We build racks of battery modules for energy storage and link module to module with single cables. We need a right-angle connector, a receptacle on the battery box and a plug on the cable, so that a technician can swap a module without bolting cables on outside.

1. Volume: 100,000 pairs a year. Price aim: €9 a pair or less, without cable.
2. Duty: 150 A continuous, up to 1,500 V DC, and 4 kA for the 0.1 s our fuse needs. A pair may lose 8 W at most. It is mated and parted only with the string isolated.
3. Cable: stranded copper, 35 mm², jacket 11 to 12.5 mm. Our crimp dies take barrels of 10.6 mm outside and 8.2 mm bore; we strip 14 mm.
4. Box wall: steel up to 2 mm thick, a 21 mm hole, and four M4 blind nuts on a 24.5 mm square, standing up to 7 mm proud inside. The receptacle must stay within 40 mm square.
5. Inside the box: a lug with an 8.4 mm hole, under an M8 nut tightened to 8 to 10 N m.
6. Outside the box: nothing further than 40 mm from the wall. The cable runs along the wall in any direction and is free to bend within 80 mm of the hole's centre.
7. Handling: one hand, no tools. It pushes on and pulls off with under 100 N; working its release takes under 20 N. It holds 150 N pulled straight off the wall or along the cable. A flat cover leaning on the plug must not release it.
8. Environment: parts at -40 to 125 °C, own heating included; IP67 when mated; both halves finger-proof (IP2X) when apart.
9. Safety: plastics to UL 94 V-0. Inside the box, live metal stays 8 mm through air and 20 mm over surfaces from wall and nuts.
10. This order is for the positive pole. The negative must follow from the same layout, and the two must not mate with each other.

---

**What the current and the loads ask for**

1. *Copper section.* 150 A in a 35 mm² cable is 4.3 A/mm². I keep at least 35 mm² wherever one piece carries the whole current. The loss limit allows 8 / 150² = 0.36 mΩ for the pair, most of it for the sliding contact. The connector never breaks current, so it has no arc chamber.

2. *Forces.* The worst cases are 150 N on the plug in either direction, and 10 N m on the stud.

**Turning the corner within 40 mm of the wall**

3. *The cable turns inside the plug.* In a straight plug the gland nut alone, with thread, clamp and seal, would take 45 mm of the 40. With the turn inside, the stack is 12.5 mm of elbow below the shroud, 17.5 mm of shroud and 5 mm of flange: 35 mm.

4. *The copper corner is two turned pieces, brazed.* Milling it from one block would take 57.5 x 12.7 x 21.9 mm, or 142 g of copper. Two round bars, 12.7 and 11.2 mm across, weigh 83 g. The price aim decides for the bars. A crimp lug lies along the cable. A socket stands on its flat, with a 5 mm peg in a cross hole. Peg and shoulder give about 150 mm² of joint. The furnace also softens the barrel for crimping.

**Any cable direction without a second sliding contact**

5. *The mating parts are round.* A swivel inside the plug would need another sliding contact, with its own loss. Instead the pin is round and the latch groove runs all round the shroud, so the latched plug turns on the contact it already has. A bayonet loses because its turning conflicts with this swivel.

**150 A through a contact that slides**

6. *A crown spring of twelve strips.* Fingers slit in the socket would lose their spring in the brazing furnace. A separate cage of hardened beryllium copper keeps it. Each strip is 10 mm long, 1.75 wide and 0.3 thick, and carries 12.5 A. Its contacts lie on a 7.8 mm circle, so the 8 mm pin spreads each by 0.1 mm. As a beam held at both ends it presses with 192EI·0.1/10³ = 10 N, at about 500 MPa.
   - Fed from both ends, the strips offer 2 x 12 x 1.75 x 0.3 = 12.6 mm². The fault puts 317 A/mm² through them for 0.1 s, which warms them by about 95 K.

7. *The pin is copper CuCr1Zr.* A nut at 10 N m pulls the stud with about 10 / (0.2 x 0.008) = 6.3 kN. In the 6.4 mm neck that is 194 MPa, too much for soft copper. The pin's smallest current section is at the groove for its tip: 8 mm outside, 4.3 inside, 35.7 mm².

**A latch that a thumb opens and a cover does not**

8. *A sprung button with its own catch.* The receptacle's ring bends the catch arm aside by about 1.2 mm, and the catch drops into the groove behind it. Square faces carry a pull. The button needs about 2.6 mm of its 3 mm to free the ring. Its pad, ribs included, stands 1.7 mm proud, so a flat cover stops on the elbow's side before that. A thumb follows the pad into a shallow well.

9. *Pull along the cable.* It acts 18.5 mm from the shroud's root: 150 x 18.5 = 2.8 N m on about 600 mm³, or 5 MPa. The latch groove is thinner, with about 234 mm³, but its lever is only 7 mm: 1.05 N m, also about 5 MPa.

**Fingers out, water out, poles apart**

10. *Live metal is set back.* A mating tube covers the socket with a guard 7 mm long and 8.3 mm in bore. The cage is wider than that bore, so the tube is a separate piece, welded on after the cage is in. A 4 mm nylon tip covers the pin's end, inside the shroud.

11. *Four seals serve the mated pair.* A gasket lies under the flange, squeezed from 2 to 1.6 mm. An O-ring between elbow and shroud is squeezed about 27 %, another under the gland nut about 19 %. A two-lipped seal grips the cable. The tube's weld lies on the dry side of its O-ring.

12. *Grooves on the barrel lengthen the surface path.* A plain barrel would give about 18 mm from stud to wall. Three grooves, 2 mm wide and 1.5 deep, bring it to about 25.

13. *The negative pair gets a shroud and tube 2 mm larger.* Its 22.2 mm shroud is at least 1 mm too wide for this plug's well, which narrows from about 21.2 to 20.8 mm. Its tube, about 16.8 mm over the ribs at the tip, is 1.2 mm too wide for this 15.6 mm bore. With a step of 1 mm these overlaps would be only 0.2 to 0.4 mm, and a hard push could cross the poles and short a battery. The larger step costs a wider elbow on the negative plug. The model shows the positive pair only, and its note for the negative still says 1 mm; that must become 2 mm before the negative pair is drawn.

**Holding the jacket, not the crimp**

14. *Eight claws inside the nut.* The nut's cone shuts them on the jacket, a step at their end takes the pull, and six keys on the elbow take the twist. Clamp and seal share one nut, which ends 68.5 mm from the pin's axis.

**Making it at 100,000 a year**

- Receptacle and elbow: PA6-GF30 V0, injection moulded round their copper. This saves screws and a split housing with a seam to seal. Slides form grooves, thread and button channel.
- Mating tube, button, gland nut: PA6-GF30 V0, moulded. The nut's core unscrews, so the bore behind the thread stays under its crests.
- Tip and inner sleeve: unfilled PA6 V0, moulded, because their legs and claws must bend.
- Pin, lug, socket: turned and silver plated; lug and socket are copper ETP.
- Crown spring: stamped from hardened strip, rolled and silver plated.
- Gasket and cable seal: moulded silicone.
- Return spring: coiled from 0.4 mm stainless wire.
- Bought: silicone O-rings 12.5 x 1.8 and 15.5 x 2, and four M4 sealing washers for the receptacle's screws, which aren't in the model yet.

**Putting it together**

1. Braze socket to lug, plate them, and mould the elbow round both.
2. Put in the return spring; slide in the button until its barb snaps into the window.
3. Push the crown spring into the socket; spin weld the tube over it.
4. Fit both O-rings.
5. Mould the receptacle round the plated pin; snap on the tip; stretch the gasket over the barrel.
6. On site, thread nut, seal and sleeve on the cable, crimp, seat the sleeve on its keys and screw up the nut.

**Check against the brief**

1. Price: not costed; quotes for 100,000 pairs a year are needed before release. Brazed bar stock and moulding round the copper serve it.
2. 150 A: full-current sections are 35.4 mm² or more, outside the crown spring. Loss is estimated at 4 W; loss and fault are to be tested.
3. Cable: the barrel fits the dies, met. On the thickest jacket the claws' teeth sink about 1 mm and the seal's lips are squeezed about 55 %; grip, insulation and ageing there are to be tested. If they fail, thick jackets need a sleeve and seal of their own.
4. Box wall: 35 mm square, with the given holes, met.
5. Stud: M8. At 10 N m the neck sees 194 MPa of tension and, from about half the torque, 97 MPa of twist, together about 257 MPa. Hardened CuCr1Zr yields at about 350 MPa: met at the friction factor assumed, 0.2. A slicker thread, at 0.15, brings about 310 MPa, so the plated thread's friction must be measured. The pin's knurl shears the nylon round it at about 4 MPa; its hold at 125 °C is to be tested.
6. Room: 36 mm from the wall with the latch's play and the oval nut at its worst angle, about 37 if the plug also tilts in that play, and 68.5 mm to the cable's exit, met. Swivel all round, met.
7. Handling:
   - One hand, no tools: the thumb works the button while the fingers pull the elbow. No tool is needed, met; one hand depends on the forces below.
   - Push-on and pull-off: twelve strips at 10 N and a friction of 0.3 give 36 N, before O-ring and latch; to be tested.
   - Release: 6.6 N of spring force at full travel; with friction, to be tested.
   - 150 N pull: the catch bears at an estimated 24 MPa, 31 with play taken up; latch and cable clamp are to be tested.
   - Leaning cover: stops after 1.7 mm at most of the 2.6 needed, met.
8. Environment: temperature, IP67 and IP2X are to be tested. The pin has no seal of its own, so an unmated receptacle is not watertight. A sealing washer goes under each of the four screw heads, because open-ended blind nuts would let water into the box along their threads.
9. Safety: V-0 grades are specified; their UL listings have to cover the thin walls, such as the gland nut's mouth, 0.5 mm at its edge, and the inner sleeve's nose, 0.7 mm at its end. Air gap from a lug on the shoulder to the nuts, on a 2 mm wall, is 18.7 - 2 - 7 = 9.7 mm, met. Surface path is about 25 mm, or 22 if a wide lug covers the barrel's end, met.
10. Poles: open until the negative pair is drawn with the 2 mm step in both diameters, which makes the wrong half at least 1 mm too wide; the force that a wrong plug withstands is to be tested.

Two trade-offs remain. Unmated, a finger stays only a few millimetres from live metal, so the string must be isolated first. Worn contacts mean a new plug, because the tube is welded.

design.py (build123d, millimetres) builds the pieces and their assembly, and ends with product, the parts list, where each made piece names the folder of its shop programs. Its other words: bodies: what moves as one, the first standing still; joins: how the copies of a body hold; joints: a tree, each at 0 in the pose drawn; after: joints that move first; holds_by: the pair that keeps a setting, or hand, or load; flexible: thin and springy; stops: copies that meet at the end of a range; springs: their two ends; order: each copy with the way it comes from, and how far; show: about six seconds of the product at work; stands: false if it is held, hung or bolted down; mounted: what a wall, door or bench holds; comes_out: pulls right out; part_of: the larger machine; limbs: a latch, tab or flap that bends as part of its piece; yearly: how many are made in a year; spec: the ratings, loads, sizes and flows of such a product; turn: leaves its place by turning; aside: pushed off its place meanwhile; tools: tool points with their payload; tolerances: datums, sizes and fits that matter, by piece.

FILE: design.py
"""Right-angle battery storage connector, 150 A: a panel receptacle with its cable plug latched on."""
from math import cos, pi, radians, sin, tan

from build123d import *


draft, deep_draft = 1, 0.6                                      # degrees; the smaller on long cores that guide
lean, deep_lean = tan(radians(draft)), tan(radians(deep_draft))
field_depth = 0.2                                               # blank fields for the ratings

# Elbow: origin on the pin's axis, level with the underside; the cable leaves toward -y
elbow_w, elbow_h, axis_z, edge_r = 25, 23, 11.5, 0.5
belly_z, belly_r, boss_d, boss_h = 3, 2, 18, 0.8
block_y, flare_l, shoulder_y = 18, 3, 23.5
cone_r, cone_angle = 11.2, 36
grip_ribs, grip_rib_w, grip_rib_h = [(7, -17), (11, 1), (15, 1)], 1.6, 0.6  # height, and y where each ends
pocket_x, pocket_y, pocket_r, pocket_depth = (1.3, 10.5), (-17, 0), 13, 1.2
label_w, label_h, label_y = 9.6, 2.6, -20
window_x, window_y = (2, 6.5), (-17, -13.2)
gland_d, gland_pitch, gland_l = 19, 1.5, 11
gland_land, gland_groove_d, gland_groove_w, lug_collar = 0.7, 16, 2.6, 1
gland_neck = shoulder_y + gland_land + gland_groove_w
spigot_groove, spigot_groove_depth = (12.8, 15.2), 2.5          # takes the inner sleeve's nose
keys, key_w, key_h = 6, 1.2, 1.5                                # on that groove's floor, against the cable's twist
well_d, well_z = 20.8, 12.5                                     # takes the shroud, whose end stops on its floor
seat_d, seat_z, seat_w, step_d = 13, 15.1, 2.4, 15.2            # groove of the interface O-ring, between a step and the mating tube
seat_low, seat_top = seat_z - seat_w / 2, seat_z + seat_w / 2
coring_r, coring_w, coring_z = 8.3, 9, 5                        # three pockets in the well's floor even the walls
coring_x, coring_rib = (7.7, 10.3), 1.6                         # pockets beside the lug
corings = [((-20, -8), 10.8), ((-20, -17.7), 20.4)]             # their y and their height

# Mating tube: origin in the middle of its foot, which is the outer wall of the O-ring's groove
tube_d, tube_top, tube_rib_d, tube_rib_w = 13.8, 34, 15.1, 1.6  # the ribs have 0.2 of play a side in the shroud
foot_l, weld_l, weld_bite, flash_trap = 3.4, 2, 0.25, 0.4       # shear joint on the elbow's spigot; the bite is on the diameter
guard_bore, guard_l = 8.3, 7                                    # the IP2X test finger stays 2.6 from live metal
tube_l = tube_top - seat_top

# Button: origin on the pin's axis, level with the middle of its pad
button_z, button_travel = 16.6, 3
pad_x, pad_t, pad_y, pad_w, pad_h, pad_r = 14, 2.2, -11.8, 9.6, 7.6, 1.6
pad_play, pad_lead = 0.35, 0.5                                  # pressed askew, the pad still enters its recess
pad_ribs, pad_rib_l = (-8.4, -9.6), 5
thumb_w, thumb_h, thumb_r, thumb_depth = 13.8, 10.6, 3, 1.8
bar_end, bar_h, bar_front, bar_back = -8.1, 6.2, -16.1, -12.6   # at the far end
play = 0.12                                                     # a side in the channel
catch_y, catch_z, catch_land, catch_lead = -7.2, -1.2, 0.6, 3.4  # 0.4 above the receptacle's ring; 150 N bear on it at 24 MPa (31 with play)
catch_slot, catch_slot_end, catch_neck, catch_haunch = 1, 2.1, 6, 0.3  # the arm thickens to its root: it gives 1.2 at 7 N and 1 % strain
arm_t, arm_gap, snap_root, barb_l, barb_h = 0.9, 1, -2, 1.6, 0.8  # the snap arm bends once, to 1.1 % strain
spring_y, spring_d, spring_wire, spring_coils = -14.7, 2.8, 0.4, 13
spring_free, spring_fitted, spring_bore, spring_boss = 12.8, 10.5, 3, 2  # 2.9 N at rest and 6.6 N pressed
pad_back, channel_end = pad_x - pad_t, bar_end - button_travel
catch_root = pad_back - 0.5
bar_top = bar_h / 2 + (window_x[1] - bar_end) * deep_lean       # under the barb

# Receptacle: origin in the middle of the face that meets the panel
flange_w, flange_t, flange_r = 35, 5, 3.5
hole_pitch, hole_d = 24.5, 5                                    # for four M4 screws in blind nuts: 0.6 N m draws the rim onto the panel
recess_w, recess_depth = 32.8, 1.6
gasket_w, gasket_t, gasket_bore = 32.4, 2, 19.8                 # stretched 3 % on the barrel, squeezed 20 % by the panel
gasket_web, bead_d, hole_bead_d = 1, 24.6, 7                    # it bears on beads underneath, and fills 85 % of the recess
barrel_d, barrel_root_d, barrel_base = 20.4, 17.2, 3.7          # for a panel hole of 21
rib_count, rib_pitch, rib_gap = 3, 3.4, 2
collar_d, barrel_h = 18.6, 17.5
shroud_d, shroud_l = 20.2, 17.5                                 # polarity code: a negative pair's shroud and tube are both 1 larger
ring_l, latch_groove_d, latch_groove_w = 2.5, 17.8, 3.5
stay_w, stay_h, stay_l = 1.5, 1.1, 6
bore_d, bore_floor = 15.6, -0.6
mouth_d, mouth_l = 17.2, 1.6                                    # lead-in, 0.7 wider than the O-ring
panel_z = well_z + shroud_l + flange_t

# Pin: origin in the middle of the shoulder that the customer's lug lies on
stud_d, stud_pitch, stud_l, stud_chamfer = 8, 1.25, 14, 0.9     # stud M8, for a lug with an 8.4 hole
relief_d, relief_l = 6.4, 2.5
head_d, head_flats, head_proud, head_l = 14, 10.4, 1.2, 5
body_d, body_l = 12, 17.5                                       # knurled: 15 N m on the stud shear the nylon at 6 MPa
anchor_d, anchor_w = 10, 2                                      # the groove under the head keys it in the moulding
pin_d, pin_l = 8, 35
nose_bore, nose_depth = 3.6, 7.5
nose_groove_d, nose_groove_z, nose_groove_w = 4.3, 4.9, 2
tip_d, tip_l, tip_barb, tip_slit, tip_leg_w = 7.8, 4, 0.3, 1.3, 2.4
tip_core_d, tip_core_l = 3.2, 2.2
shoulder_z = barrel_h + head_proud

# Crimp lug: origin where the cable's axis crosses the pin's
crimp_d, crimp_bore, crimp_depth, lug_l = 10.6, 8.2, 14, 51     # lug barrel for 35 mm2
lug_head_d, lug_back, lug_head_l, lug_taper = 12.7, 6.5, 28, 1.5
lug_flat, lug_flat_l, lug_hole = -0.5, 18, 5.1

# Socket: origin on the shoulder that sits on the lug
socket_d, socket_bore, socket_depth = 11.2, 8.9, 12.8
socket_land, socket_relief = 1.5, 9.15                          # the crown's bands sit on two lands; the relief stops its strips at 0.15
peg_d, peg_l = lug_hole - 0.1, 4.5                              # peg and shoulder are brazed to the lug over 150 mm2
socket_z, socket_top = axis_z + lug_flat, tube_top - guard_l
socket_l = socket_top - socket_z

# Crown spring: origin at its outer end
crown_d, crown_l, crown_t, crown_band, crown_gap = socket_bore + 0.02, 12.4, 0.3, 1.2, 0.4
strips, strip_w, facet_w, contact_d, waist_d = 12, 1.75, 1.8, 0.8, 7.8  # the pin spreads each strip 0.1, at 10 N
corner_r = crown_d / 2 - facet_w / 2 / sin(pi / strips)
facet_r = corner_r + facet_w / 2 / tan(pi / strips)
contact_h = facet_r - crown_t - waist_d / 2

# Gland nut, inner sleeve and cable seal: origin at the end toward the elbow
nut_w, nut_h, nut_l, nut_grip_l, nut_cone_l = 24.2, 23, 45, 30, 7.5
nut_collar_d, nut_collar_l, nut_end_d, nut_end_r = 21.6, 3, 21.2, 1.2
lip_t, cable_hole = 3, 12.8                                     # for a cable of 11 to 12.5
flute_angles, flutes, flute_step, flute_depth = (59, 121, 239, 301), 4, 7.5, 0.55
nut_label_r, nut_label_angle, nut_label_span, nut_label_w = 8.2, -62, 34, 1.8
nut_mouth_d, nut_mouth_l, nut_lead_d, nut_lead_l = 19.2, 3.4, 20.6, 1.2  # the lead-in is 0.6 wider than the O-ring
nut_thread_l, nut_bore = 12.5, 17.2                             # under the thread's crests, so that the core unscrews
claw_cone, claw_seat_d, claw_end = (28.5, 31.3), 15.4, 34       # the cone shuts the claws on the jacket; a step at their end takes its pull
seal_seat_d = 14.9
sleeve_d, sleeve_bore, sleeve_nose_d, sleeve_nose_l = 16.8, 13.2, 15, 2.2
claws, claw_root, claw_slot, claw_play = 8, 6, 1, 0.15          # a cable spreads them past their play, and the nut shuts them again
tooth_d, tooth_land, tooth_l = 10.1, 0.4, 2.6                   # the teeth sink 0.3 into the thinnest jacket
seal_d, seal_bore, seal_l, seal_lip_d = 14.4, 12.8, 5, 10.4
seal_rib_d, seal_lips, seal_lip_w = 15.3, (1.2, 3.8), 1.9
sleeve_l = claw_end - gland_l

interface_ring, nut_ring = (12.5, 1.8), (15.5, 2)               # O-rings: bore and cord

CABLE = Pos(0, 0, axis_z) * Rot(90, 0, 0)                       # its z runs along the cable, away from the pin


def turned(*outline):
    """A round body about Z from its (radius, z) outline; a third number rounds that corner."""
    with BuildPart() as body:
        with BuildSketch(Plane.XZ) as section:
            Polygon(*[p[:2] for p in outline], align=None)
            for r, z, radius in (p for p in outline if len(p) == 3):
                fillet(section.vertices().sort_by_distance((r, z, 0))[0], radius)
        revolve(axis=Axis.Z)
    return body.part


def between(xs, ys):
    """A rectangle between two x and two y."""
    return Pos(sum(xs) / 2, sum(ys) / 2) * Rectangle(xs[1] - xs[0], ys[1] - ys[0], mode=Mode.PRIVATE)


def make_pin():
    groove = [(head_d / 2, -head_l), (anchor_d / 2, -head_l), (anchor_d / 2, -head_l - anchor_w), (body_d / 2, -head_l - anchor_w)]
    with BuildPart() as pin:
        add(turned((0, stud_l), (stud_d / 2 - stud_chamfer, stud_l), (stud_d / 2, stud_l - stud_chamfer),
                   (stud_d / 2, relief_l + stud_chamfer), (relief_d / 2, relief_l), (relief_d / 2, 0),
                   (head_d / 2 - 0.3, 0), (head_d / 2, -0.3), *groove, (body_d / 2, -body_l, 0.5),
                   (pin_d / 2, -body_l, 0.5), (pin_d / 2, 0.4 - pin_l), (pin_d / 2 - 0.15, -pin_l), (0, -pin_l)))
        # flats on the head
        with BuildSketch():
            Circle(head_d)
            Rectangle(head_flats, 2 * head_d, mode=Mode.SUBTRACT)
        extrude(amount=-head_l, mode=Mode.SUBTRACT)
        # hole and groove for the tip's legs
        bore, groove, groove_top = nose_bore / 2, nose_groove_d / 2, nose_groove_z + nose_groove_w
        with Locations((0, 0, -pin_l)):
            add(turned((0, 0), (bore, 0), (bore, nose_groove_z), (groove, nose_groove_z), (groove, groove_top), (bore, groove_top),
                       (bore, nose_depth), (0, nose_depth + bore * tan(radians(20)))), mode=Mode.SUBTRACT)
    return pin.part


def make_tip():
    stem, barb, catch = nose_bore / 2 - 0.05, nose_bore / 2 + tip_barb, nose_groove_z + 0.2
    with BuildPart() as tip:
        add(turned((0, tip_core_l - tip_l), (tip_core_d / 2 - 0.1, tip_core_l - tip_l, 0.5), (tip_core_d / 2, -tip_l),
                   (tip_d / 2 - 0.6, -tip_l, 0.6), (tip_d / 2, 1.5 - tip_l, 1), (tip_d / 2, 0), (stem, 0), (stem, catch),
                   (barb, catch), (barb, catch + 0.3), (stem - 0.3, catch + 1.7), (0, catch + 1.7)))
        # two snap legs, narrow enough to pass the hole when pressed together
        with BuildSketch(Plane.XZ):
            with Locations((0, nose_depth)):
                SlotOverall(2 * nose_depth - 0.4, tip_slit, rotation=90)
        extrude(amount=tip_d, both=True, mode=Mode.SUBTRACT)
        with BuildSketch():
            Circle(tip_d / 2)
            Rectangle(2 * tip_d, tip_leg_w, mode=Mode.SUBTRACT)
        extrude(amount=nose_depth, mode=Mode.SUBTRACT)
    return tip.part


def make_receptacle():
    end = -flange_t - shroud_l
    groove_low, groove_high = end + ring_l, end + ring_l + latch_groove_w
    shroud_root = shroud_d / 2 + (-flange_t - groove_high) * lean
    rib_r, ribs_top = barrel_d / 2 - (barrel_base + recess_depth) * lean, barrel_base + rib_count * rib_pitch
    with BuildPart() as housing:
        with BuildSketch():
            RectangleRounded(flange_w, flange_w, flange_r)
        extrude(amount=-flange_t, taper=draft)
        fillet(housing.edges().group_by(Axis.Z)[0], edge_r)
        with BuildSketch():
            RectangleRounded(recess_w, recess_w, flange_r - (flange_w - recess_w) / 2)
        extrude(amount=-recess_depth, taper=draft, mode=Mode.SUBTRACT)
        with GridLocations(hole_pitch, hole_pitch, 2, 2):
            Hole(hole_d / 2)
        # barrel, whose ribs lengthen the creepage path from stud to panel
        ribs = [p for z in (barrel_base + k * rib_pitch for k in range(rib_count))
                for p in ((rib_r, z, 0.3), (barrel_root_d / 2, z + 0.1, 0.4), (barrel_root_d / 2, z + rib_gap - 0.1, 0.4), (rib_r, z + rib_gap, 0.3))]
        add(turned((0, -recess_depth), (barrel_d / 2, -recess_depth), *ribs, (rib_r, ribs_top, 0.3), (collar_d / 2 + 0.12, ribs_top),
                   (collar_d / 2, barrel_h, 0.4), (0, barrel_h)))
        # shroud, with the latch groove behind a bevelled ring
        add(turned((0, 1 - flange_t), (shroud_root + 1, 1 - flange_t), (shroud_root + 1, -flange_t), (shroud_root, -flange_t, edge_r), (shroud_d / 2, groove_high, 0.4),
                   (latch_groove_d / 2, groove_high, 0.3), (latch_groove_d / 2, groove_low), (shroud_d / 2, groove_low),
                   (shroud_d / 2 - 0.06, end + 1), (shroud_d / 2 - 0.6, end), (0, end)))
        with BuildSketch(Plane.XY.offset(-flange_t)):
            with PolarLocations(shroud_d / 2, 4):
                Rectangle(2 * stay_h, stay_w)
        extrude(amount=-stay_l, taper=draft)
        add(turned((0, bore_floor), (bore_d / 2 - (bore_floor - end - mouth_l) * deep_lean, bore_floor, 0.4), (bore_d / 2, end + mouth_l, 1),
                   (mouth_d / 2, end), (0, end)), mode=Mode.SUBTRACT)
        with Locations((0, 0, shoulder_z)):
            add(make_pin(), mode=Mode.SUBTRACT)
    return housing.part


def make_gasket():
    with BuildPart() as gasket:
        with BuildSketch(Plane.XY.offset(gasket_t)):
            RectangleRounded(gasket_w, gasket_w, flange_r - (flange_w - gasket_w) / 2)
        extrude(amount=-gasket_web)
        with BuildSketch():
            Circle(bead_d / 2)
            with GridLocations(hole_pitch, hole_pitch, 2, 2):
                Circle(hole_bead_d / 2)
        extrude(amount=gasket_t)
        Hole(gasket_bore / 2)
        with GridLocations(hole_pitch, hole_pitch, 2, 2):
            Hole(hole_d / 2)
    return gasket.part


def make_lug():
    head, outside, bore = lug_head_d / 2, crimp_d / 2, crimp_bore / 2
    with BuildPart() as lug:
        add(turned((0, -lug_back), (head - 0.5, -lug_back), (head, 0.5 - lug_back), (head, lug_head_l), (outside, lug_head_l + lug_taper),
                   (outside, lug_l - 0.3), (outside - 0.3, lug_l), (bore + 0.4, lug_l), (bore, lug_l - 0.4),
                   (bore, lug_l - crimp_depth), (0, lug_l - crimp_depth - bore * tan(radians(20)))))
        # the flat carries the socket, and passes under the shroud and the button
        with BuildSketch(Plane.XY.offset(lug_flat_l)):
            add(between((-lug_head_d, lug_head_d), (lug_flat, lug_head_d)))
        extrude(amount=-lug_flat_l - lug_back, mode=Mode.SUBTRACT)
        with Locations(Plane.XZ):
            Hole(lug_hole / 2)
    return lug.part


def make_socket():
    floor, land, relief = socket_l - socket_depth, socket_bore / 2, socket_relief / 2
    return turned((0, -peg_l), (peg_d / 2 - 0.3, -peg_l), (peg_d / 2, 0.8 - peg_l), (peg_d / 2, 0), (socket_d / 2, 0),
                  (socket_d / 2, socket_l - 0.3), (socket_d / 2 - 0.3, socket_l), (land + 0.2, socket_l), (land, socket_l - 0.3),
                  (land, socket_l - socket_land), (relief, socket_l - socket_land - 0.5), (relief, floor + socket_land + 0.5),
                  (land, floor + socket_land), (land, floor), (0, floor))


def make_crown():
    turn = 180 / strips
    with BuildPart() as strip:
        with Locations((facet_r - crown_t / 2, 0, crown_l / 2)):
            Box(crown_t, strip_w, crown_l - 2 * crown_band)
        for wall, mode in ((crown_t, Mode.ADD), (0, Mode.SUBTRACT)):
            with Locations(Pos(facet_r - wall - contact_h / 2, 0, crown_l / 2) * Rot(0, 90, 0)):
                Cone(contact_d / 2, contact_d / 2 + contact_h, contact_h, mode=mode)
    with BuildPart() as crown:
        with BuildSketch(Plane.XY, Plane.XY.offset(crown_l - crown_band)):
            for wall, mode in ((0, Mode.ADD), (crown_t, Mode.SUBTRACT)):
                with BuildSketch(mode=mode) as side:
                    RegularPolygon(facet_r - wall, strips, major_radius=False, rotation=turn)
                    fillet(side.vertices(), corner_r - wall)
            with PolarLocations(facet_r, 1, 180 - turn):
                Rectangle(2, crown_gap, mode=Mode.SUBTRACT)
        extrude(amount=crown_band)
        with PolarLocations(0, strips):
            add(strip.part)
    return crown.part


def make_tube(bite=0):
    """As welded; it is moulded with the bite of the shear joint, which melts until the guard stands on the socket."""
    joint, bore, guard, mouth = (seat_d - bite) / 2, socket_d / 2 + 0.05, tube_l - guard_l, guard_bore / 2 + guard_l * deep_lean
    with BuildPart() as tube:
        add(turned((seat_d / 2 + 0.2, 0), (tube_rib_d / 2 + foot_l * deep_lean, 0), (tube_rib_d / 2, foot_l), (tube_d / 2, foot_l),
                   (tube_d / 2 - (tube_l - foot_l) * deep_lean, tube_l, 0.4), (mouth + 0.4, tube_l), (mouth, tube_l - 0.4),
                   (guard_bore / 2, guard), (bore, guard), (bore + (guard - weld_l) * deep_lean, weld_l + flash_trap),
                   (joint, weld_l + flash_trap), (joint, flash_trap)))
        # four guide ribs, which also drive it when it is spun on
        with BuildSketch(Plane.XY.offset(foot_l)):
            with PolarLocations((tube_rib_d - tube_rib_w) / 2 - 0.01, 4, 45):
                Circle(tube_rib_w / 2)
        extrude(amount=tube_l - foot_l - 0.4, taper=deep_draft)
    return tube.part


def button_room():
    """The thumb well, the pad's recess and the channel that guides the button."""
    top = button_z + bar_h / 2 + play
    with BuildPart() as room:
        with BuildSketch(Plane.YZ.offset(elbow_w / 2)):
            with Locations((pad_y, button_z)):
                RectangleRounded(thumb_w, thumb_h, thumb_r)
        extrude(amount=-thumb_depth, taper=25)
        with BuildSketch(Plane.YZ.offset(pad_back - button_travel - 0.1)):
            with Locations((pad_y, button_z)):
                RectangleRounded(pad_w + 2 * pad_play, pad_h + 2 * pad_play, pad_r + pad_play)
        extrude(amount=pad_t + 1, taper=-draft)
        with BuildSketch(Plane.YZ.offset(channel_end)):
            add(between((bar_front - play, bar_back + play), (button_z - bar_h / 2 - play, top)))
            add(between((bar_front - play, catch_y + play), (button_z + catch_z - play, top)))
        extrude(amount=pad_back - channel_end, taper=-deep_draft)
    return room.part


def make_elbow():
    r, land, end = elbow_w / 2, shoulder_y + gland_land, shoulder_y + gland_l
    with BuildPart() as elbow:
        with BuildSketch(Plane.XY.offset(belly_z)):
            Circle(r)
            add(between((-r, r), (-shoulder_y, 0)))
        extrude(amount=elbow_h - belly_z)
        fillet(elbow.edges().group_by(Axis.Z)[0].filter_by(lambda e: e.center().Y > 1 - shoulder_y), belly_r)
        add(turned((0, belly_z - boss_h), (boss_d / 2, belly_z - boss_h, edge_r), (boss_d / 2 + 0.2, belly_z), (0, belly_z)))
        # square block at the cable end, its corners taken off by a cone
        with BuildSketch(Plane.YZ):
            Polygon((-shoulder_y, 0), (-block_y, 0), (flare_l - block_y, belly_z), (flare_l - block_y + belly_r, belly_z + belly_r),
                    (-shoulder_y, belly_z + belly_r), align=None)
        extrude(amount=r, both=True)
        fillet(elbow.edges().filter_by(Axis.Y).group_by(Axis.Z)[0], edge_r)
        fillet(elbow.edges().group_by(Axis.Z)[-1].filter_by(lambda e: e.center().Y > 1 - shoulder_y), edge_r)
        with Locations(CABLE):
            add(turned((cone_r, shoulder_y), (elbow_w, shoulder_y - (elbow_w - cone_r) * tan(radians(cone_angle))), (elbow_w, end), (cone_r, end)), mode=Mode.SUBTRACT)
            # gland thread behind its O-ring groove
            inner, outer = (d / 2 for d in spigot_groove)
            add(turned((0, shoulder_y), (gland_d / 2, shoulder_y), (gland_d / 2, land), (gland_groove_d / 2, land),
                       (gland_groove_d / 2, gland_neck), (gland_d / 2 - 0.5, gland_neck), (gland_d / 2, gland_neck + 0.5),
                       (gland_d / 2, end - 0.7), (gland_d / 2 - 0.7, end), (outer, end), (outer, end - spigot_groove_depth),
                       (inner, end - spigot_groove_depth), (inner - 0.1, end + lug_collar), (0, end + lug_collar)))
        with BuildSketch(Plane(CABLE).offset(end - spigot_groove_depth)):
            with PolarLocations((inner + outer) / 2, keys):
                Rectangle(outer - inner + 1, key_w)
        extrude(amount=key_h)
        for z, y in grip_ribs:
            with BuildPart() as rib:
                with BuildSketch(Plane.XY.offset(z)):
                    Circle(r + grip_rib_h)
                    add(between((-r - grip_rib_h, r + grip_rib_h), (-shoulder_y, 0)))
                    add(between((-elbow_w, elbow_w), (-shoulder_y, y)), mode=Mode.SUBTRACT)
                extrude(amount=grip_rib_w / 2, both=True)
                fillet(rib.edges(), edge_r)
        # well for the shroud, and the corings round the lug
        add(turned((0, well_z), (well_d / 2, well_z), (well_d / 2 + (elbow_h - well_z) * lean, elbow_h - 0.4), (well_d / 2 + 0.5, elbow_h), (0, elbow_h)), mode=Mode.SUBTRACT)
        with BuildSketch(Plane.XY.offset(well_z)):
            with PolarLocations(coring_r + r / 2, 3, 0, 270):
                Rectangle(r, coring_w)
            Circle(well_d / 2, mode=Mode.INTERSECT)
        extrude(amount=coring_z - well_z, taper=draft, mode=Mode.SUBTRACT)
        with BuildPart(mode=Mode.SUBTRACT):
            with BuildSketch():
                add(between((coring_rib / 2, sum(coring_x) / 2), corings[0][0]))
            extrude(amount=axis_z - 2, taper=draft)
            with Locations(CABLE):
                Cylinder(coring_x[0], 2 * lug_l, mode=Mode.SUBTRACT)
            for ys, height in corings:
                with BuildSketch():
                    add(between(coring_x, ys))
                extrude(amount=height, taper=draft)
            mirror(about=Plane.YZ)
        # shallow pockets, rating fields, and the window that takes the button's barb
        with BuildSketch(Plane.XY.offset(elbow_h)) as pockets:
            add(between(pocket_x, pocket_y))
            Circle(pocket_r, mode=Mode.SUBTRACT)
            fillet(pockets.vertices(), 0.6)
            mirror(about=Plane.YZ)
        extrude(amount=-pocket_depth, mode=Mode.SUBTRACT)
        with BuildSketch(Plane.XY.offset(elbow_h)):
            with Locations((0, label_y)):
                RectangleRounded(label_w, label_h, edge_r)
        extrude(amount=-field_depth, mode=Mode.SUBTRACT)
        with BuildSketch(Plane.YZ.offset(-r)):
            with Locations((pad_y, button_z)):
                RectangleRounded(pad_w, pad_h, pad_r)
        extrude(amount=field_depth, mode=Mode.SUBTRACT)
        with BuildSketch(Plane.XY.offset(elbow_h)):
            add(between(window_x, window_y))
        extrude(amount=button_z + bar_h / 2 - elbow_h, mode=Mode.SUBTRACT)
        # the button's channel ends in the spring's boss
        add(button_room(), mode=Mode.SUBTRACT)
        with BuildSketch(Plane.YZ.offset(channel_end)):
            with Locations((spring_y, button_z)):
                Circle(spring_d / 2 - spring_wire - 0.1)
        extrude(amount=spring_boss, taper=5)
        # spigot round the socket: the O-ring's seat, and above it the land that the mating tube is welded to
        add(turned((0, well_z), (step_d / 2, well_z), (step_d / 2, seat_low), (seat_d / 2, seat_low), (seat_d / 2, seat_top + weld_l), (0, seat_top + weld_l)))
        # the room of the contact, which it is moulded round
        with Locations(CABLE):
            add(make_lug(), mode=Mode.SUBTRACT)
        with Locations((0, 0, socket_z)):
            Cylinder(socket_d / 2, socket_l, align=(Align.CENTER, Align.CENTER, Align.MIN), mode=Mode.SUBTRACT)
            Cylinder(lug_hole / 2, peg_l, align=(Align.CENTER, Align.CENTER, Align.MAX), mode=Mode.SUBTRACT)
    return elbow.part


def make_button():
    barb_x, near = window_x[1], bar_h / 2 + (pad_back - bar_end) * deep_lean
    with BuildPart() as button:
        # bar, tapered like its channel
        with BuildSketch(Plane.XZ.offset(-bar_front)):
            Polygon((bar_end, -bar_h / 2), (pad_back + 0.2, -near), (pad_back + 0.2, near), (bar_end + 0.1, bar_h / 2), align=None)
        extrude(amount=bar_front - catch_y)
        with BuildSketch(Plane.YZ.offset(pad_back)):
            add(between((bar_back, 0), (-bar_h, catch_z)))
        extrude(amount=-elbow_w, mode=Mode.SUBTRACT)
        # a slot frees the catch arm, which the entering ring bends aside; when pressed, the scoop lets the ring out
        with BuildSketch(Plane.XY.offset(catch_z)) as slot:
            wall = [(button_travel, bar_back), (catch_root, bar_back - catch_haunch)]
            Polygon((bar_end - 1, bar_back), *wall, *[(x, y + catch_slot) for x, y in wall[::-1]], (bar_end - 1, bar_back + catch_slot_end), align=None)
            fillet(slot.vertices().group_by(Axis.X)[-1], 0.4)
            with Locations((button_travel + catch_neck / 2, 0)):
                SlotCenterToCenter(catch_neck, shroud_d + 0.6)
        extrude(amount=bar_h, taper=-deep_draft, mode=Mode.SUBTRACT)
        # the catch is square below and bevelled above; a pull pinches it between the ring and the channel's roof, and does not bend the arm
        clear, root = well_d / 2 - 0.05, latch_groove_d / 2 + 0.05
        add(turned((0, catch_z), (root, catch_z), (root, catch_z + catch_land), (clear, catch_z + catch_lead), (clear + 0.05, bar_h), (0, bar_h)), mode=Mode.SUBTRACT)
        # snap arm along the top, whose barb stops the button in the window
        with BuildSketch(Plane.XZ.offset(-bar_front)) as gap:
            add(between((snap_root, barb_x + arm_gap), (bar_top - arm_t - arm_gap, bar_top - arm_t)))
            fillet(gap.vertices().group_by(Axis.X)[0].sort_by(Axis.Y)[-1], 0.4)
            add(between((barb_x, barb_x + arm_gap), (bar_top - arm_t, bar_h)))
        extrude(amount=bar_front - bar_back, mode=Mode.SUBTRACT)
        with BuildSketch(Plane.XZ.offset(-bar_front)):
            Polygon((barb_x - barb_l, bar_top - 0.2), (barb_x, bar_top - 0.2), (barb_x, bar_top + barb_h), (barb_x - 0.4, bar_top + barb_h),
                    (barb_x - barb_l, bar_top - 0.1), align=None)
        extrude(amount=bar_front - window_y[1] + 0.4)
        # thumb pad, with a lead-in behind
        with BuildPart() as pad:
            with BuildSketch(Plane.YZ.offset(pad_back)):
                with Locations((pad_y, 0)):
                    RectangleRounded(pad_w, pad_h, pad_r)
            extrude(amount=pad_t)
            chamfer(pad.edges().group_by(Axis.X)[0], pad_lead)
            fillet(pad.edges().group_by(Axis.X)[-1], 0.4)
        with BuildSketch(Plane.YZ.offset(pad_x)):
            with Locations(*[(y, 0) for y in pad_ribs]):
                SlotOverall(pad_rib_l, 0.6, rotation=90)
        extrude(amount=field_depth)
        # the spring's groove, which the channel's wall closes
        with BuildSketch(Plane.YZ.offset(bar_end)):
            with Locations((spring_y - spring_bore / 2, 0)):
                SlotCenterToCenter(spring_bore, spring_bore)
        extrude(amount=spring_fitted - button_travel, mode=Mode.SUBTRACT)
    return button.part


def make_spring():
    return turned((spring_d / 2 - spring_wire, 0), (spring_d / 2, 0), (spring_d / 2, spring_fitted), (spring_d / 2 - spring_wire, spring_fitted))


def make_nut():
    lip, cone_end, collar, tail = nut_l - lip_t, nut_grip_l + nut_cone_l, nut_collar_d / 2, nut_end_d / 2
    with BuildPart() as nut:
        # the grip is a little oval; it and its grooves run out in a cone
        with BuildSketch():
            Ellipse(nut_w / 2, nut_h / 2)
            for angle in (middle + (k - (flutes - 1) / 2) * flute_step for middle in flute_angles for k in range(flutes)):
                with Locations((nut_w / 2 * cos(radians(angle)), nut_h / 2 * sin(radians(angle)))):
                    RegularPolygon(flute_depth, 4, rotation=angle, mode=Mode.SUBTRACT)
        extrude(amount=cone_end)
        add(turned((0, 0), (collar, 0), (collar, nut_collar_l), (nut_w / 2 + 0.1, nut_collar_l + 1), (nut_w / 2 + 0.1, nut_grip_l),
                   (tail + 0.1, cone_end), (0, cone_end)), mode=Mode.INTERSECT)
        add(turned((0, cone_end), (tail + 0.1, cone_end), (tail, nut_l, nut_end_r), (0, nut_l)))
        # inside: mouth for the O-ring, thread, cone and seat for the claws, seat for the seal, lip
        step = (claw_seat_d - seal_seat_d) / 2
        add(turned((0, 0), (nut_lead_d / 2, 0), (nut_mouth_d / 2, nut_lead_l), (nut_mouth_d / 2, nut_mouth_l), (gland_d / 2, nut_mouth_l + 0.3),
                   (gland_d / 2, nut_thread_l), (nut_bore / 2, nut_thread_l), (nut_bore / 2 - (claw_cone[0] - nut_thread_l) * lean, claw_cone[0]),
                   (claw_seat_d / 2 + tooth_l * lean, claw_cone[1]), (claw_seat_d / 2, claw_end),
                   (seal_seat_d / 2, claw_end + step), (seal_seat_d / 2 - (lip - claw_end) * lean, lip, 0.2),
                   (cable_hole / 2, lip), (cable_hole / 2, nut_l), (0, nut_l)), mode=Mode.SUBTRACT)
        with BuildSketch(Plane.XY.offset(nut_l)):
            SlotArc(Edge.make_circle(nut_label_r, start_angle=nut_label_angle, end_angle=nut_label_angle + nut_label_span), nut_label_w)
        extrude(amount=-field_depth, mode=Mode.SUBTRACT)
    return nut.part


def make_sleeve():
    tooth, claw = sleeve_l - tooth_l, claw_seat_d / 2 - claw_play
    with BuildPart() as sleeve:
        add(turned((sleeve_bore / 2, -sleeve_nose_l), (sleeve_nose_d / 2 - 0.2, -sleeve_nose_l), (sleeve_nose_d / 2, 0), (sleeve_d / 2, 0),
                   (sleeve_d / 2 - claw_root * lean, claw_root), (claw + tooth_l * lean, tooth - 0.2), (claw, sleeve_l), (sleeve_bore / 2, sleeve_l),
                   (tooth_d / 2, tooth + tooth_land), (tooth_d / 2, tooth), (sleeve_bore / 2 - tooth * deep_lean, tooth, 0.3)))
        # notches for the elbow's keys
        with BuildSketch(Plane.XY.offset(key_h - spigot_groove_depth + 0.2)):
            with PolarLocations(sleeve_nose_d / 2, keys):
                Rectangle(3, key_w + 0.3)
        extrude(amount=-sleeve_nose_l, mode=Mode.SUBTRACT)
        # slots part the claws
        with BuildSketch(Plane.XY.offset(claw_root)):
            with PolarLocations(sleeve_bore / 2, claws):
                Rectangle(sleeve_d - tooth_d - 2, claw_slot)
        extrude(amount=sleeve_l, taper=-deep_draft, mode=Mode.SUBTRACT)
    return sleeve.part


def make_seal():
    # two solid rings, each a lip on the cable's jacket backed by a rib in the nut; the room between them takes the rubber that a thick cable moves
    inside, outside = ([p for z in seal_lips for p in ((wall, z - seal_lip_w / 2), (crest, z - 0.25, 0.2), (crest, z + 0.25, 0.2), (wall, z + seal_lip_w / 2))]
                       for wall, crest in ((seal_bore / 2, seal_lip_d / 2), (seal_d / 2, seal_rib_d / 2)))
    return turned((seal_bore / 2, 0), (seal_d / 2, 0), *outside, (seal_d / 2, seal_l), (seal_bore / 2, seal_l), *inside[::-1])


def make_o_ring(bore, cord):
    with BuildPart() as ring:
        Torus((bore + cord) / 2, cord / 2)
    return ring.part


if __name__ == "__main__":
    assembly = Compound(children=[
        Pos(0, 0, panel_z) * make_receptacle(),  # Receptacle housing-1
        Pos(0, 0, panel_z + shoulder_z) * make_pin(),  # Pin-1
        Pos(0, 0, panel_z + shoulder_z - pin_l) * make_tip(),  # Touch-proof tip-1
        Pos(0, 0, panel_z - recess_depth) * make_gasket(),  # Panel gasket-1
        Location() * make_elbow(),  # Elbow housing-1
        CABLE * make_lug(),  # Crimp lug-1
        Pos(0, 0, socket_z) * make_socket(),  # Socket-1
        Pos(0, 0, socket_top - 0.1) * Rot(180, 0, 0) * make_crown(),  # Crown spring-1
        Pos(0, 0, seat_top) * make_tube(),  # Mating tube-1
        Pos(0, 0, seat_z) * make_o_ring(*interface_ring),  # Interface O-ring-1
        Pos(0, 0, button_z) * make_button(),  # Button-1
        Pos(channel_end, spring_y, button_z) * Rot(0, 90, 0) * make_spring(),  # Return spring-1
        CABLE * Pos(0, 0, gland_neck - gland_groove_w / 2) * make_o_ring(*nut_ring),  # Nut O-ring-1
        CABLE * Pos(0, 0, shoulder_y + gland_l) * make_sleeve(),  # Inner sleeve-1
        CABLE * Pos(0, 0, shoulder_y + nut_l - lip_t - seal_l) * make_seal(),  # Cable seal-1
        CABLE * Pos(0, 0, shoulder_y) * make_nut(),  # Gland nut-1
    ])

orange, dark_red, unplug = "#f2741a plastic", "#7a1410 silicone", 24
catch_swing, slot_y = 5.2, bar_back + 0.1
product = {
    "name": "Right-angle battery storage connector, 150 A",
    "yearly": 100000,
    "part_of": "battery storage rack",
    "stands": False,
    "mounted": ["Receptacle housing-1"],
    "pieces": {
        "Receptacle housing": {"folder": "receptacle", "material": "PA6-GF30 V0", "finish": orange},
        "Pin": {"folder": "pin", "material": "copper CuCr1Zr", "finish": "silver"},  # plain copper would yield in the stud's neck
        "Touch-proof tip": {"folder": "tip", "material": "PA6 V0", "finish": orange},
        "Panel gasket": {"folder": "gasket", "material": "silicone", "finish": "#ffffff silicone"},
        "Elbow housing": {"folder": "elbow", "material": "PA6-GF30 V0", "finish": orange, "threads": [
            {"male": True, "d": gland_d, "pitch": gland_pitch, "from": [0, -gland_neck, axis_z], "to": [0, -shoulder_y - gland_l, axis_z]}]},
        "Crimp lug": {"folder": "lug", "material": "copper ETP", "finish": "silver"},
        "Socket": {"folder": "socket", "material": "copper ETP", "finish": "silver"},
        # C17510 HT, 50 % IACS, yields at 750 MPa and works at 500; 4 kA for 0.1 s warm its 12.6 mm2 by 95 K
        "Crown spring": {"folder": "crown", "material": "beryllium copper", "finish": "silver", "flexible": True},
        "Mating tube": {"folder": "tube", "material": "PA6-GF30 V0", "finish": orange},
        "Interface O-ring": {"bought": "ORING {}x{}".format(*interface_ring), "material": "silicone", "finish": dark_red},
        "Button": {"folder": "button", "material": "PA6-GF30 V0", "finish": orange},
        "Return spring": {"folder": "spring", "material": "stainless steel 304", "finish": "stainless steel"},
        "Nut O-ring": {"bought": "ORING {}x{}".format(*nut_ring), "material": "silicone", "finish": dark_red},
        "Inner sleeve": {"folder": "sleeve", "material": "PA6 V0", "finish": "white plastic"},
        "Cable seal": {"folder": "seal", "material": "silicone", "finish": "#e4e0dc silicone"},
        "Gland nut": {"folder": "nut", "material": "PA6-GF30 V0", "finish": orange, "threads": [
            {"male": False, "d": gland_d, "pitch": gland_pitch, "from": [0, 0, nut_mouth_l], "to": [0, 0, nut_thread_l]}]},
    },
    "bodies": {
        "receptacle": ["Receptacle housing-1", "Pin-1", "Touch-proof tip-1", "Panel gasket-1"],
        "plug": ["Elbow housing-1", "Crimp lug-1", "Socket-1", "Crown spring-1", "Mating tube-1", "Interface O-ring-1", "Return spring-1",
                 "Nut O-ring-1", "Inner sleeve-1"],
        "button": ["Button-1"],
        "nut": ["Gland nut-1", "Cable seal-1"],
    },
    "joins": [
        ["Receptacle housing-1", "Pin-1", "overmould"],
        ["Touch-proof tip-1", "Pin-1", "snap"],
        ["Panel gasket-1", "Receptacle housing-1", "press"],    # stretched over the barrel
        ["Socket-1", "Crimp lug-1", "braze"],                   # the furnace also softens the barrel for crimping
        ["Elbow housing-1", "Crimp lug-1", "overmould"],
        ["Elbow housing-1", "Socket-1", "overmould"],
        ["Crown spring-1", "Socket-1", "press"],                # split bands, shut in by the tube's guard, that spring against the bore
        ["Mating tube-1", "Elbow housing-1", "weld"],           # spin welded, on the dry side of the O-ring
        ["Cable seal-1", "Gland nut-1", "press"],               # by its ribs
    ],
    "joints": [
        # The catch arm holds the slide only, with 0.4 of end play; the latched plug swivels all round without the button
        {"name": "plug", "type": "turn-slide", "on": "receptacle", "moves": "plug", "at": [0, 0, well_z], "axis": [0, 0, -1],
         "range": {"slide": [0, unplug], "turn": [-180, 180]}, "after": {"release": button_travel}, "comes_out": True,
         "holds_by": ["Button-1", "Receptacle housing-1"]},
        {"name": "release", "type": "slide", "on": "plug", "moves": "button", "at": [pad_x, pad_y, button_z], "axis": [-1, 0, 0], "range": [0, button_travel]},
        {"name": "gland", "type": "screw", "on": "plug", "moves": "nut", "at": [0, -shoulder_y, axis_z], "axis": [0, -1, 0], "pitch": gland_pitch,
         "range": [0, 6 * 360], "comes_out": True},
    ],
    "limbs": [{"name": "snap arm", "of": "Button-1", "at": [snap_root + 0.1, spring_y, button_z + bar_top - arm_t / 2], "axis": [0, 1, 0], "range": [0, 4.5],
               "box": [[snap_root + 0.1, bar_front - 1, bar_top - arm_t - 0.3], [window_x[1] + 0.2, slot_y, bar_h]]},
              {"name": "catch arm", "of": "Button-1", "at": [catch_root - 0.1, bar_back + 1.5 * catch_slot, button_z], "axis": [0, 0, 1], "range": [0, catch_swing],
               "box": [[bar_end - 1, slot_y, -bar_h], [catch_root - 0.1, 0, bar_h]]}],
    "stops": [
        {"joint": "release", "at": 0, "between": ["snap arm", "Elbow housing-1"]},
        {"joint": "release", "at": button_travel, "between": ["Button-1", "Elbow housing-1"]},
        {"joint": "plug.slide", "at": 0, "between": ["Elbow housing-1", "Receptacle housing-1"]},
        {"joint": "gland", "at": 0, "between": ["Gland nut-1", "Elbow housing-1"]},
    ],
    "springs": [{"copy": "Return spring-1", "from": ["plug", [channel_end, spring_y, button_z]], "to": ["button", [channel_end + spring_fitted, spring_y, button_z]]}],
    "order": [
        {"put": ["Crimp lug-1"]},
        {"put": ["Socket-1"], "from": [0, 0, 1], "travel": 12},
        {"put": ["Elbow housing-1"], "from": [0, 1, 0], "travel": 50},      # moulded round both, not slid on
        {"put": ["Return spring-1"], "from": [1, 0, 0], "travel": 26},
        {"put": ["Button-1"], "from": [1, 0, 0], "travel": 24},
        {"put": ["Crown spring-1"], "from": [0, 0, 1], "travel": 15},
        {"put": ["Mating tube-1"], "from": [0, 0, 1], "travel": 12},
        {"put": ["Interface O-ring-1"], "from": [0, 0, 1], "travel": 22},
        {"put": ["Nut O-ring-1"], "from": [0, -1, 0], "travel": 30},
        {"put": ["Inner sleeve-1"], "from": [0, -1, 0], "travel": 22},
        {"group": "nut", "steps": [{"put": ["Gland nut-1"]}, {"put": ["Cable seal-1"], "from": [0, 1, 0], "travel": 44}]},
        {"put": ["@nut"], "from": [0, -1, 0], "travel": 46},
        {"group": "receptacle", "steps": [
            {"put": ["Pin-1"]},
            {"put": ["Receptacle housing-1"], "from": [0, 0, -1], "travel": 36},  # moulded round the pin, not slid on
            {"put": ["Touch-proof tip-1"], "from": [0, 0, -1], "travel": 15},
            {"put": ["Panel gasket-1"], "from": [0, 0, 1], "travel": 36},
        ]},
        {"put": ["@receptacle"], "from": [0, 0, 1], "travel": unplug,       # with the button held in; in use the ring bends the catch arm aside
         "aside": {"Button-1": [-button_travel, 0, 0], "snap arm": [-button_travel, 0, 0], "catch arm": [-button_travel, 0, 0]}},
    ],
    "spec": {
        "volts": 1500, "amps": 150, "ka": 4, "watts_lost": 4, "ip": 67, "celsius": [-40, 125], "grams": 120,  # the battery's fuse clears a fault in 0.1 s
        "size": [flange_w, shoulder_y + nut_l + flange_w / 2, panel_z + shoulder_z + stud_l],
        "mates": [["Pin-1", "stud M8"], ["Receptacle housing-1", f"holes {hole_pitch}"]],
        "swap": {"pull": [0, 0, -1], "grip": "Elbow housing-1", "release": "release", "live": False, "tools": False},
        "loads": [{"on": "Elbow housing-1", "newtons": 150, "way": [0, 0, -1], "at": [0, 0, belly_z]}, {"joint": "release", "newtons": 20},
                  {"on": "Button-1", "newtons": 100, "way": [-1, 0, 0], "at": [pad_x, pad_y, button_z]},
                  {"on": "Gland nut-1", "newtons": 100, "way": [0, 0, -1], "at": [0, -shoulder_y - nut_grip_l, elbow_h]}],
    },
    "tolerances": {
        "Pin": {"datums": [[0, 6, 0]], "features": [{"at": [pin_d / 2, 0, 10 - pin_l], "size": [-0.01, 0.01], "ra": 0.8}]},
        "Socket": {"datums": [[socket_d / 2 - 1, 0, 0]], "features": [{"at": [socket_bore / 2, 0, socket_l - socket_land / 2], "size": "H8"}]},
    },
    "show": [
        {"move": {"plug.turn": 90}, "seconds": 1.2},
        {"move": {"plug.turn": 0}, "seconds": 1},
        {"move": {"release": button_travel}, "seconds": 0.6},
        {"move": {"plug.slide": unplug}, "seconds": 1.4},
        {"move": {"release": 0}, "seconds": 0.4},
        {"move": {"plug.slide": 5}, "seconds": 1},
        {"move": {"catch arm": catch_swing, "plug.slide": 3}, "seconds": 0.3},
        {"move": {"plug.slide": 0}, "seconds": 0.3},
        {"move": {"catch arm": 0}, "seconds": 0.1},
    ],
}
